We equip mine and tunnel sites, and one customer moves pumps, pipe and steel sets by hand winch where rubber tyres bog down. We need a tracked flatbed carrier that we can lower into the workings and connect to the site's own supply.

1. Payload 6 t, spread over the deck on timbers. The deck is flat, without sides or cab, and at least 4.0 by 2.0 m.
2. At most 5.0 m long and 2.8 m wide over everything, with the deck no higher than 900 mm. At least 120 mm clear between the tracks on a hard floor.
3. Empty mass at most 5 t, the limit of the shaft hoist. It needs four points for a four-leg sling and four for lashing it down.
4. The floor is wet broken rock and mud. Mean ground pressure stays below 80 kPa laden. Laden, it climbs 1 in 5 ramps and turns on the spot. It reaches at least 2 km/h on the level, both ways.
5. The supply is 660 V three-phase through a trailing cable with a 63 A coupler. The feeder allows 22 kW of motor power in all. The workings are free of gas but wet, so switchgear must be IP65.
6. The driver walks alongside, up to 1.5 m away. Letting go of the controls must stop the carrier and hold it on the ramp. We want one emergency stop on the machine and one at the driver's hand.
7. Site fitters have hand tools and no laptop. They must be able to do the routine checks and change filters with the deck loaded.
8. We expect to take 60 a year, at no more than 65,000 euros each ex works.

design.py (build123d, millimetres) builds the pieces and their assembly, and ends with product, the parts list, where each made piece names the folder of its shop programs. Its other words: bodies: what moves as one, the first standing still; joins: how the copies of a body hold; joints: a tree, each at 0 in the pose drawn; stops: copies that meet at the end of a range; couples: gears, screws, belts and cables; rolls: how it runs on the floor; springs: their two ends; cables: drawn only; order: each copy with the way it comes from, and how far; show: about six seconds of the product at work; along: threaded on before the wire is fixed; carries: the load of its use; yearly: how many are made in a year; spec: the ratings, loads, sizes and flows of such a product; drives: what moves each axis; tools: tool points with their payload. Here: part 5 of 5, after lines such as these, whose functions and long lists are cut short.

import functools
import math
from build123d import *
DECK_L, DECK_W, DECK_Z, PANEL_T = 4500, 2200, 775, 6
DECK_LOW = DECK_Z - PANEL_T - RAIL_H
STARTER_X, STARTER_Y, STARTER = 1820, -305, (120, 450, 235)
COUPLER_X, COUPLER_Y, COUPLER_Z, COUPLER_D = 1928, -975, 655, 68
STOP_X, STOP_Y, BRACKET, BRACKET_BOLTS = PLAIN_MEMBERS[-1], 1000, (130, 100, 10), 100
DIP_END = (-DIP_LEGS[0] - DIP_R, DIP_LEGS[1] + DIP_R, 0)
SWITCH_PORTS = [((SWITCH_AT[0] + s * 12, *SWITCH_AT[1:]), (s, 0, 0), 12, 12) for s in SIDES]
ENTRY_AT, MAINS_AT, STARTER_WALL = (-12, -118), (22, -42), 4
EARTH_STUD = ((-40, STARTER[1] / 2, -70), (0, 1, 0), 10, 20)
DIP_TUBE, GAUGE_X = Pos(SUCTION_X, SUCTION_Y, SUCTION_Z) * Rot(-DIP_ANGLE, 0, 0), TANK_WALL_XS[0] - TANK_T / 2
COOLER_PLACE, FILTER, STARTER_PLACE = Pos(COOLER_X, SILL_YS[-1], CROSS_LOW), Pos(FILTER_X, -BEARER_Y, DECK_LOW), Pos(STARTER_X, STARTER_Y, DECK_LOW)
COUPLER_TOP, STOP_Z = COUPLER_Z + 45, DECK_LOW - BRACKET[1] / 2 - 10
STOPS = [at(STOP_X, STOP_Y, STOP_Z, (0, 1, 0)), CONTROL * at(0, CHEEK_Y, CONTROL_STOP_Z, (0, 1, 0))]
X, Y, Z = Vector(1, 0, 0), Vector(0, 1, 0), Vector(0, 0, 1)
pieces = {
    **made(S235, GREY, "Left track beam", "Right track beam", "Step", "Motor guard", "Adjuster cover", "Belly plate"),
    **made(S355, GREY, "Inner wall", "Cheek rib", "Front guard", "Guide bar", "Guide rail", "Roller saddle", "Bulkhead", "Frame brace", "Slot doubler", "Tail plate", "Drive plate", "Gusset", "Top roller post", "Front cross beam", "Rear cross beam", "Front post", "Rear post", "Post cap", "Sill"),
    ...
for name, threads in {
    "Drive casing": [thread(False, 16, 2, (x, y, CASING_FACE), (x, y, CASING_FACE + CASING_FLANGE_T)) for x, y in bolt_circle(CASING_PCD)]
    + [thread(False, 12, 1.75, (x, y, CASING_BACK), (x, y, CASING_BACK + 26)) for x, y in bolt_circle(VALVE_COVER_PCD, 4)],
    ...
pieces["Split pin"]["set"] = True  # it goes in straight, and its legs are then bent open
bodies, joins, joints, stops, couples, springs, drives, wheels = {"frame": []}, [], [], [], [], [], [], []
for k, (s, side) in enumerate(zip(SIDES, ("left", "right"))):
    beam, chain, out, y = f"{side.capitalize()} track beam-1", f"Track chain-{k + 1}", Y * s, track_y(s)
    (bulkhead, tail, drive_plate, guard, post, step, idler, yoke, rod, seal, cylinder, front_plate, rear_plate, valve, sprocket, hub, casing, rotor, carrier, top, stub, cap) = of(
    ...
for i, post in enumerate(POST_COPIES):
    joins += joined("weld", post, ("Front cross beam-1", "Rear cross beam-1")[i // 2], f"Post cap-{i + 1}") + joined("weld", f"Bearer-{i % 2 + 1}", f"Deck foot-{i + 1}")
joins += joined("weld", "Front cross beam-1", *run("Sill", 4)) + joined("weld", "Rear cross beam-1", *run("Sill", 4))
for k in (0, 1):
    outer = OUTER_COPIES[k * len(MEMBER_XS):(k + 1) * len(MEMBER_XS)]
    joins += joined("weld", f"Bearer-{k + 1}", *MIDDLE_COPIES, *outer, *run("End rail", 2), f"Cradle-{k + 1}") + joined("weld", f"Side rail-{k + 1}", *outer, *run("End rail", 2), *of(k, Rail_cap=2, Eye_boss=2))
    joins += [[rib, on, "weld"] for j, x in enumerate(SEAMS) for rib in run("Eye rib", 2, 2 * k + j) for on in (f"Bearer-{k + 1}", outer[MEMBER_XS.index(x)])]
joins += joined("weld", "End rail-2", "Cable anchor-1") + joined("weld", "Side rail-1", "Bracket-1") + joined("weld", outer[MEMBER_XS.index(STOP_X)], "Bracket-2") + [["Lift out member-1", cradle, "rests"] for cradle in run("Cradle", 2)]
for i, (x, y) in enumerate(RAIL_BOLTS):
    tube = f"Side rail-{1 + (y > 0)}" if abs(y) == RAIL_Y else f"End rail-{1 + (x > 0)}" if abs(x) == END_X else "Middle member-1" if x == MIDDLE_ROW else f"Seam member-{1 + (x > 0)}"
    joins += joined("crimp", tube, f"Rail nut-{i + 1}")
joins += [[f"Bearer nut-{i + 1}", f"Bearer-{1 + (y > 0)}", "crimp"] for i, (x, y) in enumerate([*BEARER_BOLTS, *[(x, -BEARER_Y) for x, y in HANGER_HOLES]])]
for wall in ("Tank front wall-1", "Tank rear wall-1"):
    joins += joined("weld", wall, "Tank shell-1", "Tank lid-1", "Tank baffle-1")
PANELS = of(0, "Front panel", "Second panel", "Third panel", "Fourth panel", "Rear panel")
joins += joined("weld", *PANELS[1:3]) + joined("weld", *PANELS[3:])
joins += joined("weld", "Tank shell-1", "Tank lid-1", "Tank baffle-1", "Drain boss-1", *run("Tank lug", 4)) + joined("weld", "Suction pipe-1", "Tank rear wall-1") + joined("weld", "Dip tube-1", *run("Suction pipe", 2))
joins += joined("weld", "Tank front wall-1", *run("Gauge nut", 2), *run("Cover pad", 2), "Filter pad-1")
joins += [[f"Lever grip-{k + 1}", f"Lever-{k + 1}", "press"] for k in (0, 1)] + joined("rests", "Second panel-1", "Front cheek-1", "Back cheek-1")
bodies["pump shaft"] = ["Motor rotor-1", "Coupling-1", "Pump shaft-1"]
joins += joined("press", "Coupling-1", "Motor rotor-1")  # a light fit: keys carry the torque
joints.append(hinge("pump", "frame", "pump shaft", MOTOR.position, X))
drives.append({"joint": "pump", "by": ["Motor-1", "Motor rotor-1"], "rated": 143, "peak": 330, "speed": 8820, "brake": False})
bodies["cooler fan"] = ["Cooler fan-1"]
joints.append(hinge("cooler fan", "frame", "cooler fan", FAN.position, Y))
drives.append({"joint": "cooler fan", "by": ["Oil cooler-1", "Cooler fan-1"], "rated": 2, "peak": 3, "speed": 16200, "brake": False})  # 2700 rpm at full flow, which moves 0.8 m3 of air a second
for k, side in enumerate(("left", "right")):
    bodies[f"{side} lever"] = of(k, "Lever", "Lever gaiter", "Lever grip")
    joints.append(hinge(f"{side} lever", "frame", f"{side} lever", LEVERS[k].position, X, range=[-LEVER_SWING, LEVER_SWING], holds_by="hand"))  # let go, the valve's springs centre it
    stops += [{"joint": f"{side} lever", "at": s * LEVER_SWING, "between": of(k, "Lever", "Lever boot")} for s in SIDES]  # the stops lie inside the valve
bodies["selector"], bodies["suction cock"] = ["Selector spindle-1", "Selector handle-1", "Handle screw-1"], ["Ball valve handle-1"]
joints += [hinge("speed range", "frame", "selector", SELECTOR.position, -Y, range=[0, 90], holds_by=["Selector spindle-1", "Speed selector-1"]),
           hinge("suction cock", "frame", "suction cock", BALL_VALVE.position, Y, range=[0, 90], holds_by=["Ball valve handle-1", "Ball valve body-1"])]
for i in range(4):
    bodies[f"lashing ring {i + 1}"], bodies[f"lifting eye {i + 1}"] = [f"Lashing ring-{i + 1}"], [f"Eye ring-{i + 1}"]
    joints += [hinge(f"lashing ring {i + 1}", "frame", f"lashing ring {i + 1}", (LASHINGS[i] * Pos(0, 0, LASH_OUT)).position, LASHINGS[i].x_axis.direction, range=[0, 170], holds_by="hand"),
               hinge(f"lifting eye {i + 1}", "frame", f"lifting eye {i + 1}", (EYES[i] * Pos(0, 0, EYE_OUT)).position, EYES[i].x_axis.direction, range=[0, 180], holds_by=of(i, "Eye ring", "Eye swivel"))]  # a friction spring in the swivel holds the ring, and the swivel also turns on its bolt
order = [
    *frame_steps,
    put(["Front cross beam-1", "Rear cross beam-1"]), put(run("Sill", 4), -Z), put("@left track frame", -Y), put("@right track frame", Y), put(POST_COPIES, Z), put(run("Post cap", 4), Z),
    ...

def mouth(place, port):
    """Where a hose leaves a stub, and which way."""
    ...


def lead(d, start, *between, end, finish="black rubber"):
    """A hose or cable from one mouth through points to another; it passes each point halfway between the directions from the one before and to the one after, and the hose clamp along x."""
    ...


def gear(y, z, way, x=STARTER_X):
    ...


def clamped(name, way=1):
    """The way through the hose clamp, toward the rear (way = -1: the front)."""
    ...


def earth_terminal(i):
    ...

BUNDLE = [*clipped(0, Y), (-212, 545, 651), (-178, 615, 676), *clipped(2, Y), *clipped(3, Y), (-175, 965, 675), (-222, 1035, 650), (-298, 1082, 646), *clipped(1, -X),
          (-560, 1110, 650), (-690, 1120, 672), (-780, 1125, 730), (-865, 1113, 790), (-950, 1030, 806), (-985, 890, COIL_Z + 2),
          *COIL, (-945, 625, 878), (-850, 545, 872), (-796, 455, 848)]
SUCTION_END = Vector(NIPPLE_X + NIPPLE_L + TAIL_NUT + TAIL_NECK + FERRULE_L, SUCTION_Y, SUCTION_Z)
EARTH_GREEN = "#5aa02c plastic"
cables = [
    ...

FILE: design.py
    lead(7, gear(180, -45, Y), (STARTER_X, -50, DECK_LOW - 45), (STARTER_X, 0, DECK_LOW - 45), (1830, 600, 640), (1820, 920, 560), (1785, 1010, 520), end=((STOP_X, STOP_Y + 28, STOP_Z - 34), -Z)),
    lead(7, gear(180, -45, Y, STARTER_X - 30), (STARTER_X - 30, -50, DECK_LOW - 45), (STARTER_X - 34, -20, DECK_LOW - 45), (1720, 40, 600), (1580, 55, 505), (1250, -112, 442), (1030, -112, 405), *clamped("stop lead", -1),
         (740, -70, 440), (560, 60, 600), (300, 330, 620), (100, 430, 600), end=mouth(COOLER_PLACE, SWITCH_PORTS[1])),
    lead(7, mouth(COOLER_PLACE, SWITCH_PORTS[0]), (-120, 400, 612), (-190, 400, 640), *BUNDLE[:-1], (-800, 470, 880), end=(STOPS[1].position + Vector(0, 28, -34), -Z)),
    lead(7, (STARTER_PLACE.position + Vector(ENTRY_AT[0], -STARTER[1] / 2 - 56, ENTRY_AT[1]), -Y), (1830, -730, 515), (1870, -930, 580), (1905, -1040, 635), end=((COUPLER_X + 10, COUPLER_Y - COUPLER_D / 2 + 3, COUPLER_Z + 8), -Y)),
    lead(7, mouth(STARTER_PLACE, EARTH_STUD), (1740, 200, 625), end=earth_terminal(1), finish=EARTH_GREEN),
    lead(7, earth_terminal(0), (1060, 575, 600), (980, 600, 420), end=earth_terminal(2), finish=EARTH_GREEN),
]

product = {
    "name": "Tracked flatbed carrier",
    "yearly": 60,
    "pieces": pieces, "bodies": bodies, "joins": joins, "joints": joints, "stops": stops, "couples": couples, "springs": springs, "drives": drives, "cables": cables, "order": order,
    "rolls": {"along": [-1, 0, 0], "wheels": wheels, "driven_by": "left sprocket"},
    "tools": [{"on": "Third panel-1", "at": [0, 0, DECK_Z], "payload_kg": 6000}],
    "carries": [{"on": PANELS, "newtons": 60000}],
    "show": [{"move": {"speed range": 45}, "seconds": 0.4},
             {"move": {"left lever": 20, "right lever": 20}, "seconds": 0.4},
             {"move": {"left sprocket": 360, "right sprocket": 360, "pump": 3600, "cooler fan": 3600}, "seconds": 3, "steady": True},
             {"move": {"left lever": -20, "right lever": -20}, "seconds": 0.5},
             {"move": {"left sprocket": 0, "right sprocket": 0, "pump": 7200, "cooler fan": 7200}, "seconds": 3, "steady": True},
             {"move": {"left lever": 0, "right lever": 0, "speed range": 0}, "seconds": 0.5}],
    "spec": {"size": [DECK_L, None, None], "grams": 4000000, "volts": 660, "watts": 22000,
             "flows": [{"of": "oil", "bar": 1, "in": list((DIP_TUBE * Pos(DIP_END) * Pos(0, -5)).position), "out": list(SUCTION_END - X * 5), "open": {"suction cock": 0}, "shut": {"suction cock": 90}, "bore": 28}]},
}
